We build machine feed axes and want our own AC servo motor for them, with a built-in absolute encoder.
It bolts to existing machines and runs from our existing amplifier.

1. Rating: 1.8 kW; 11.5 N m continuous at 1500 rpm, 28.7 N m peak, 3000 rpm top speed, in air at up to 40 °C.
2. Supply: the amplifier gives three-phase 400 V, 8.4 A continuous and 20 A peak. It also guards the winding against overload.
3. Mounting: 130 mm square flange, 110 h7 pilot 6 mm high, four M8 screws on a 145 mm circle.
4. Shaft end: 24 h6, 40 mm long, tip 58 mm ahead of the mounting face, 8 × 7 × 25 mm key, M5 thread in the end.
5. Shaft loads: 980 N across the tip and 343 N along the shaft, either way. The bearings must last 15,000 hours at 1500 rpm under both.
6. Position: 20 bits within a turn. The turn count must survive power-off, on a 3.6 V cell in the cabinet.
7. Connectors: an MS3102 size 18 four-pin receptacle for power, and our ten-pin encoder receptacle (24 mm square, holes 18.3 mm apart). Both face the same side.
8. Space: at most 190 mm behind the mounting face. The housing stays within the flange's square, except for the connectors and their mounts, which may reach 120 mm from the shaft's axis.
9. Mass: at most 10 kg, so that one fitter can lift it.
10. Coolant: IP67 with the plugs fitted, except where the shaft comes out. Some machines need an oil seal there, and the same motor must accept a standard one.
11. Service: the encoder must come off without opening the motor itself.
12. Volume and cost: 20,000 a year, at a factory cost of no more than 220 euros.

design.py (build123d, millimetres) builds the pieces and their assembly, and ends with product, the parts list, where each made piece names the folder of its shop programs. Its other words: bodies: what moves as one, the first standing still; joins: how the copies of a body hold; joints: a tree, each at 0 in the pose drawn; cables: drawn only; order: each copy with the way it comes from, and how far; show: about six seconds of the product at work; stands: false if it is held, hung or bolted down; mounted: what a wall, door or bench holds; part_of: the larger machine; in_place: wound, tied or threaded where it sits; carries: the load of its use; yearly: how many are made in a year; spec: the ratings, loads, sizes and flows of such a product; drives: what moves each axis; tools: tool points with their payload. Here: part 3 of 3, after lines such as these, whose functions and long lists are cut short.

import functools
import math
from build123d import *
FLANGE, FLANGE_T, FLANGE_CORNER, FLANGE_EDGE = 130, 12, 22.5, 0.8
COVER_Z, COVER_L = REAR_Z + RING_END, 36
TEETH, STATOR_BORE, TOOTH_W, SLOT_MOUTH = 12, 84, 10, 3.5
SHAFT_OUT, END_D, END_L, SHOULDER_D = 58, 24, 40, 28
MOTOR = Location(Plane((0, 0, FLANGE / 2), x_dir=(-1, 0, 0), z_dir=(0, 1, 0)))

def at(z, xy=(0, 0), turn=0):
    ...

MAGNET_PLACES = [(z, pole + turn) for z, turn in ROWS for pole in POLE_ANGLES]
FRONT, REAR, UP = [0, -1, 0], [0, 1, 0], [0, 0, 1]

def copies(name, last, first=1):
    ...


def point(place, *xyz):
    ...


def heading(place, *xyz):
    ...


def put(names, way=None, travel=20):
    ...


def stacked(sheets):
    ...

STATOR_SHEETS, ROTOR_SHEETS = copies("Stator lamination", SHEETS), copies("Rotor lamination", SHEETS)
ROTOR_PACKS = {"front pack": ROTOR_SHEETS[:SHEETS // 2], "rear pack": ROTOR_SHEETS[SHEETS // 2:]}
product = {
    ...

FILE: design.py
    "order": [
        *[{"group": f"terminal {k}", "steps": [put(copies("Terminal pin", 2 * k, 2 * k - 1)), put(f"Terminal insulator-{k}", FRONT, 10)]} for k in range(1, TEETH + 1)],
        {"group": "linking board", "steps": [put("Connection board-1"), put("Power socket-1", REAR, 10)]},
        {"group": "stator", "steps": [  # the bonded pack is unrolled, insulated, wound tooth by tooth, and closed round a mandrel
            *stacked(STATOR_SHEETS), put(copies("Slot liner", 2 * TEETH), REAR, 75),
            put(copies("End insulator", TEETH), FRONT, 10), *[put(f"@terminal {k}", REAR, 10) for k in range(1, TEETH + 1)],
            {"put": copies("Coil", TEETH), "in_place": "wound"},
            put("@linking board", REAR, 10)]},

        {"group": "frame", "steps": [
            put("Frame-1"), put(copies("Stator pin", 2), UP, 10), put("@stator", REAR, 90),  # the registers are finished now, true to its bore
            {"put": ["Potting-1"], "in_place": "poured"}, put("Rating label-1", UP, 10)]},
        *[{"group": pack, "steps": stacked(sheets)} for pack, sheets in ROTOR_PACKS.items()],
        {"group": "rotor", "steps": [
            put("Shaft-1"), *[put(name, FRONT, 160) for name in ("Balance ring-2", "@rear pack", "@front pack", "Balance ring-1")],
            *[put(f"Magnet-{k + 1}", heading(at(0, turn=turn), 1, 0, 0), 15) for k, (z, turn) in enumerate(MAGNET_PLACES)],
            *[{"put": [name], "in_place": "wound"} for name in copies("Magnet wrap", 2)],
            put(["Rear bearing inner ring-1", "Rear bearing outer ring-1"], REAR, 35)]},
        {"group": "rear end", "steps": [  # the receptacle comes with its leads soldered on, and they are laid while the bracket is open
            put("Rear bracket-1"), put("Power gasket-1", UP), put(["Power receptacle-1", "Power receptacle insert-1"], UP), put(copies("Receptacle screw", 4), UP, 30),
            put("Earth terminal-1", FRONT, 30), put("Earth screw-1", FRONT, 35), put("Wave washer-1", FRONT, 35), put("Bearing O-ring-1", FRONT, 25)]},
        {"group": "reading board", "steps": [put("Encoder board-1"), put("Harness socket-1", REAR, 10), put("Optical sensor-1", FRONT, 10)]},
        {"group": "hub", "steps": [  # the hub stands on its flange, and a sleeve presses on the inner ring alone
            put("Encoder hub-1"), put(["Hub bearing outer ring-2", "Hub bearing inner ring-2"], FRONT)]},
        {"group": "encoder", "steps": [
            put("Encoder body-1"), put(copies("Board pin", 2), REAR, 10), put(["Hub bearing outer ring-1", "Hub bearing inner ring-1"], REAR),
            put("Bearing spacer-1", REAR), put("@hub", REAR, 25), put("Hub wave washer-1", FRONT, 10), put("Hub circlip-1", FRONT, 10),
            put("Code disc-1", REAR, 10), put("Turn-counting magnet-1", REAR, 10),
            put("Encoder LED-1", FRONT, 15), put("Spring plate-1", FRONT, 15), put(copies("Plate screw", 2), FRONT, 15),
            put("@reading board", REAR, 10), put(copies("Board screw", 3), REAR, 10)]},
        {"group": "cover", "steps": [
            put("Encoder cover-1"), put("Encoder gasket-1", UP), put(["Encoder receptacle-1", "Encoder receptacle insert-1"], UP, 25), put(copies("Receptacle screw", 8, 5), UP)]},
        put("Front bracket-1"), put(["Front bearing outer ring-1", "Front bearing inner ring-1"], REAR, 25),
        put("Bearing retainer-1", REAR, 10), put(copies("Retainer screw", 3), REAR, 15),
        put("@rotor", REAR, 90), put("Shaft circlip-1", FRONT, 65),
        put("Front O-ring-1", REAR, 125), put("@frame", REAR, 130), put(copies("Bracket screw", 4), FRONT, 35),
        put("Rear O-ring-1", REAR, 45), put("Power plug-1", REAR, 15), put("@rear end", REAR, 50), put(copies("Bracket screw", 8, 5), REAR, 35),
        put("@encoder", REAR, 15), put("Centre screw-1", REAR, 30), put(copies("Wing screw", 2), REAR, 30), put("Harness plug-1", REAR, 10),
        put("Cover O-ring-1", REAR, 30), put("@cover", REAR, 35), put(copies("Cover screw", 4), REAR, 45),
        put("Key-1", UP, 10), put("Power cap-1", UP, 25), put("Encoder cap-1", UP, 15),
        put("Shaft film-1", FRONT, 45), put("Rubber band-1", FRONT, 20),
    ],
    "show": [
        *[{"move": {"shaft": angle}, "seconds": 0.6} for angle in (90, 180, 270)],
        {"move": {"shaft": 1080}, "seconds": 2.2}, {"move": {"shaft": 0}, "seconds": 2.2}],
    "carries": [{"on": ["Shaft-1"], "newtons": 980}],
    "stands": False,
    "mounted": ["Front bracket-1"],
    "part_of": "machine feed axis",
    "spec": {
        "size": [FLANGE, SHAFT_OUT + COVER_Z + COVER_L, None], "grams": 8600, "volts": 400, "watts": 1800, "ip": 67,  # with its plugs on, and but for the shaft's opening
        "mates": [["Front bracket-1", "PCD 145"], ["Shaft-1", "M5"]],
        "loads": [{"on": "Shaft-1", "newtons": 980, "way": [0, 0, -1], "at": point(MOTOR, 0, 0, -SHAFT_OUT)},
                  {"on": "Shaft-1", "newtons": 343, "way": REAR, "at": point(MOTOR, 0, 0, -SHAFT_OUT)},
                  {"joint": "shaft", "newton_metres": 28.7}]},
}
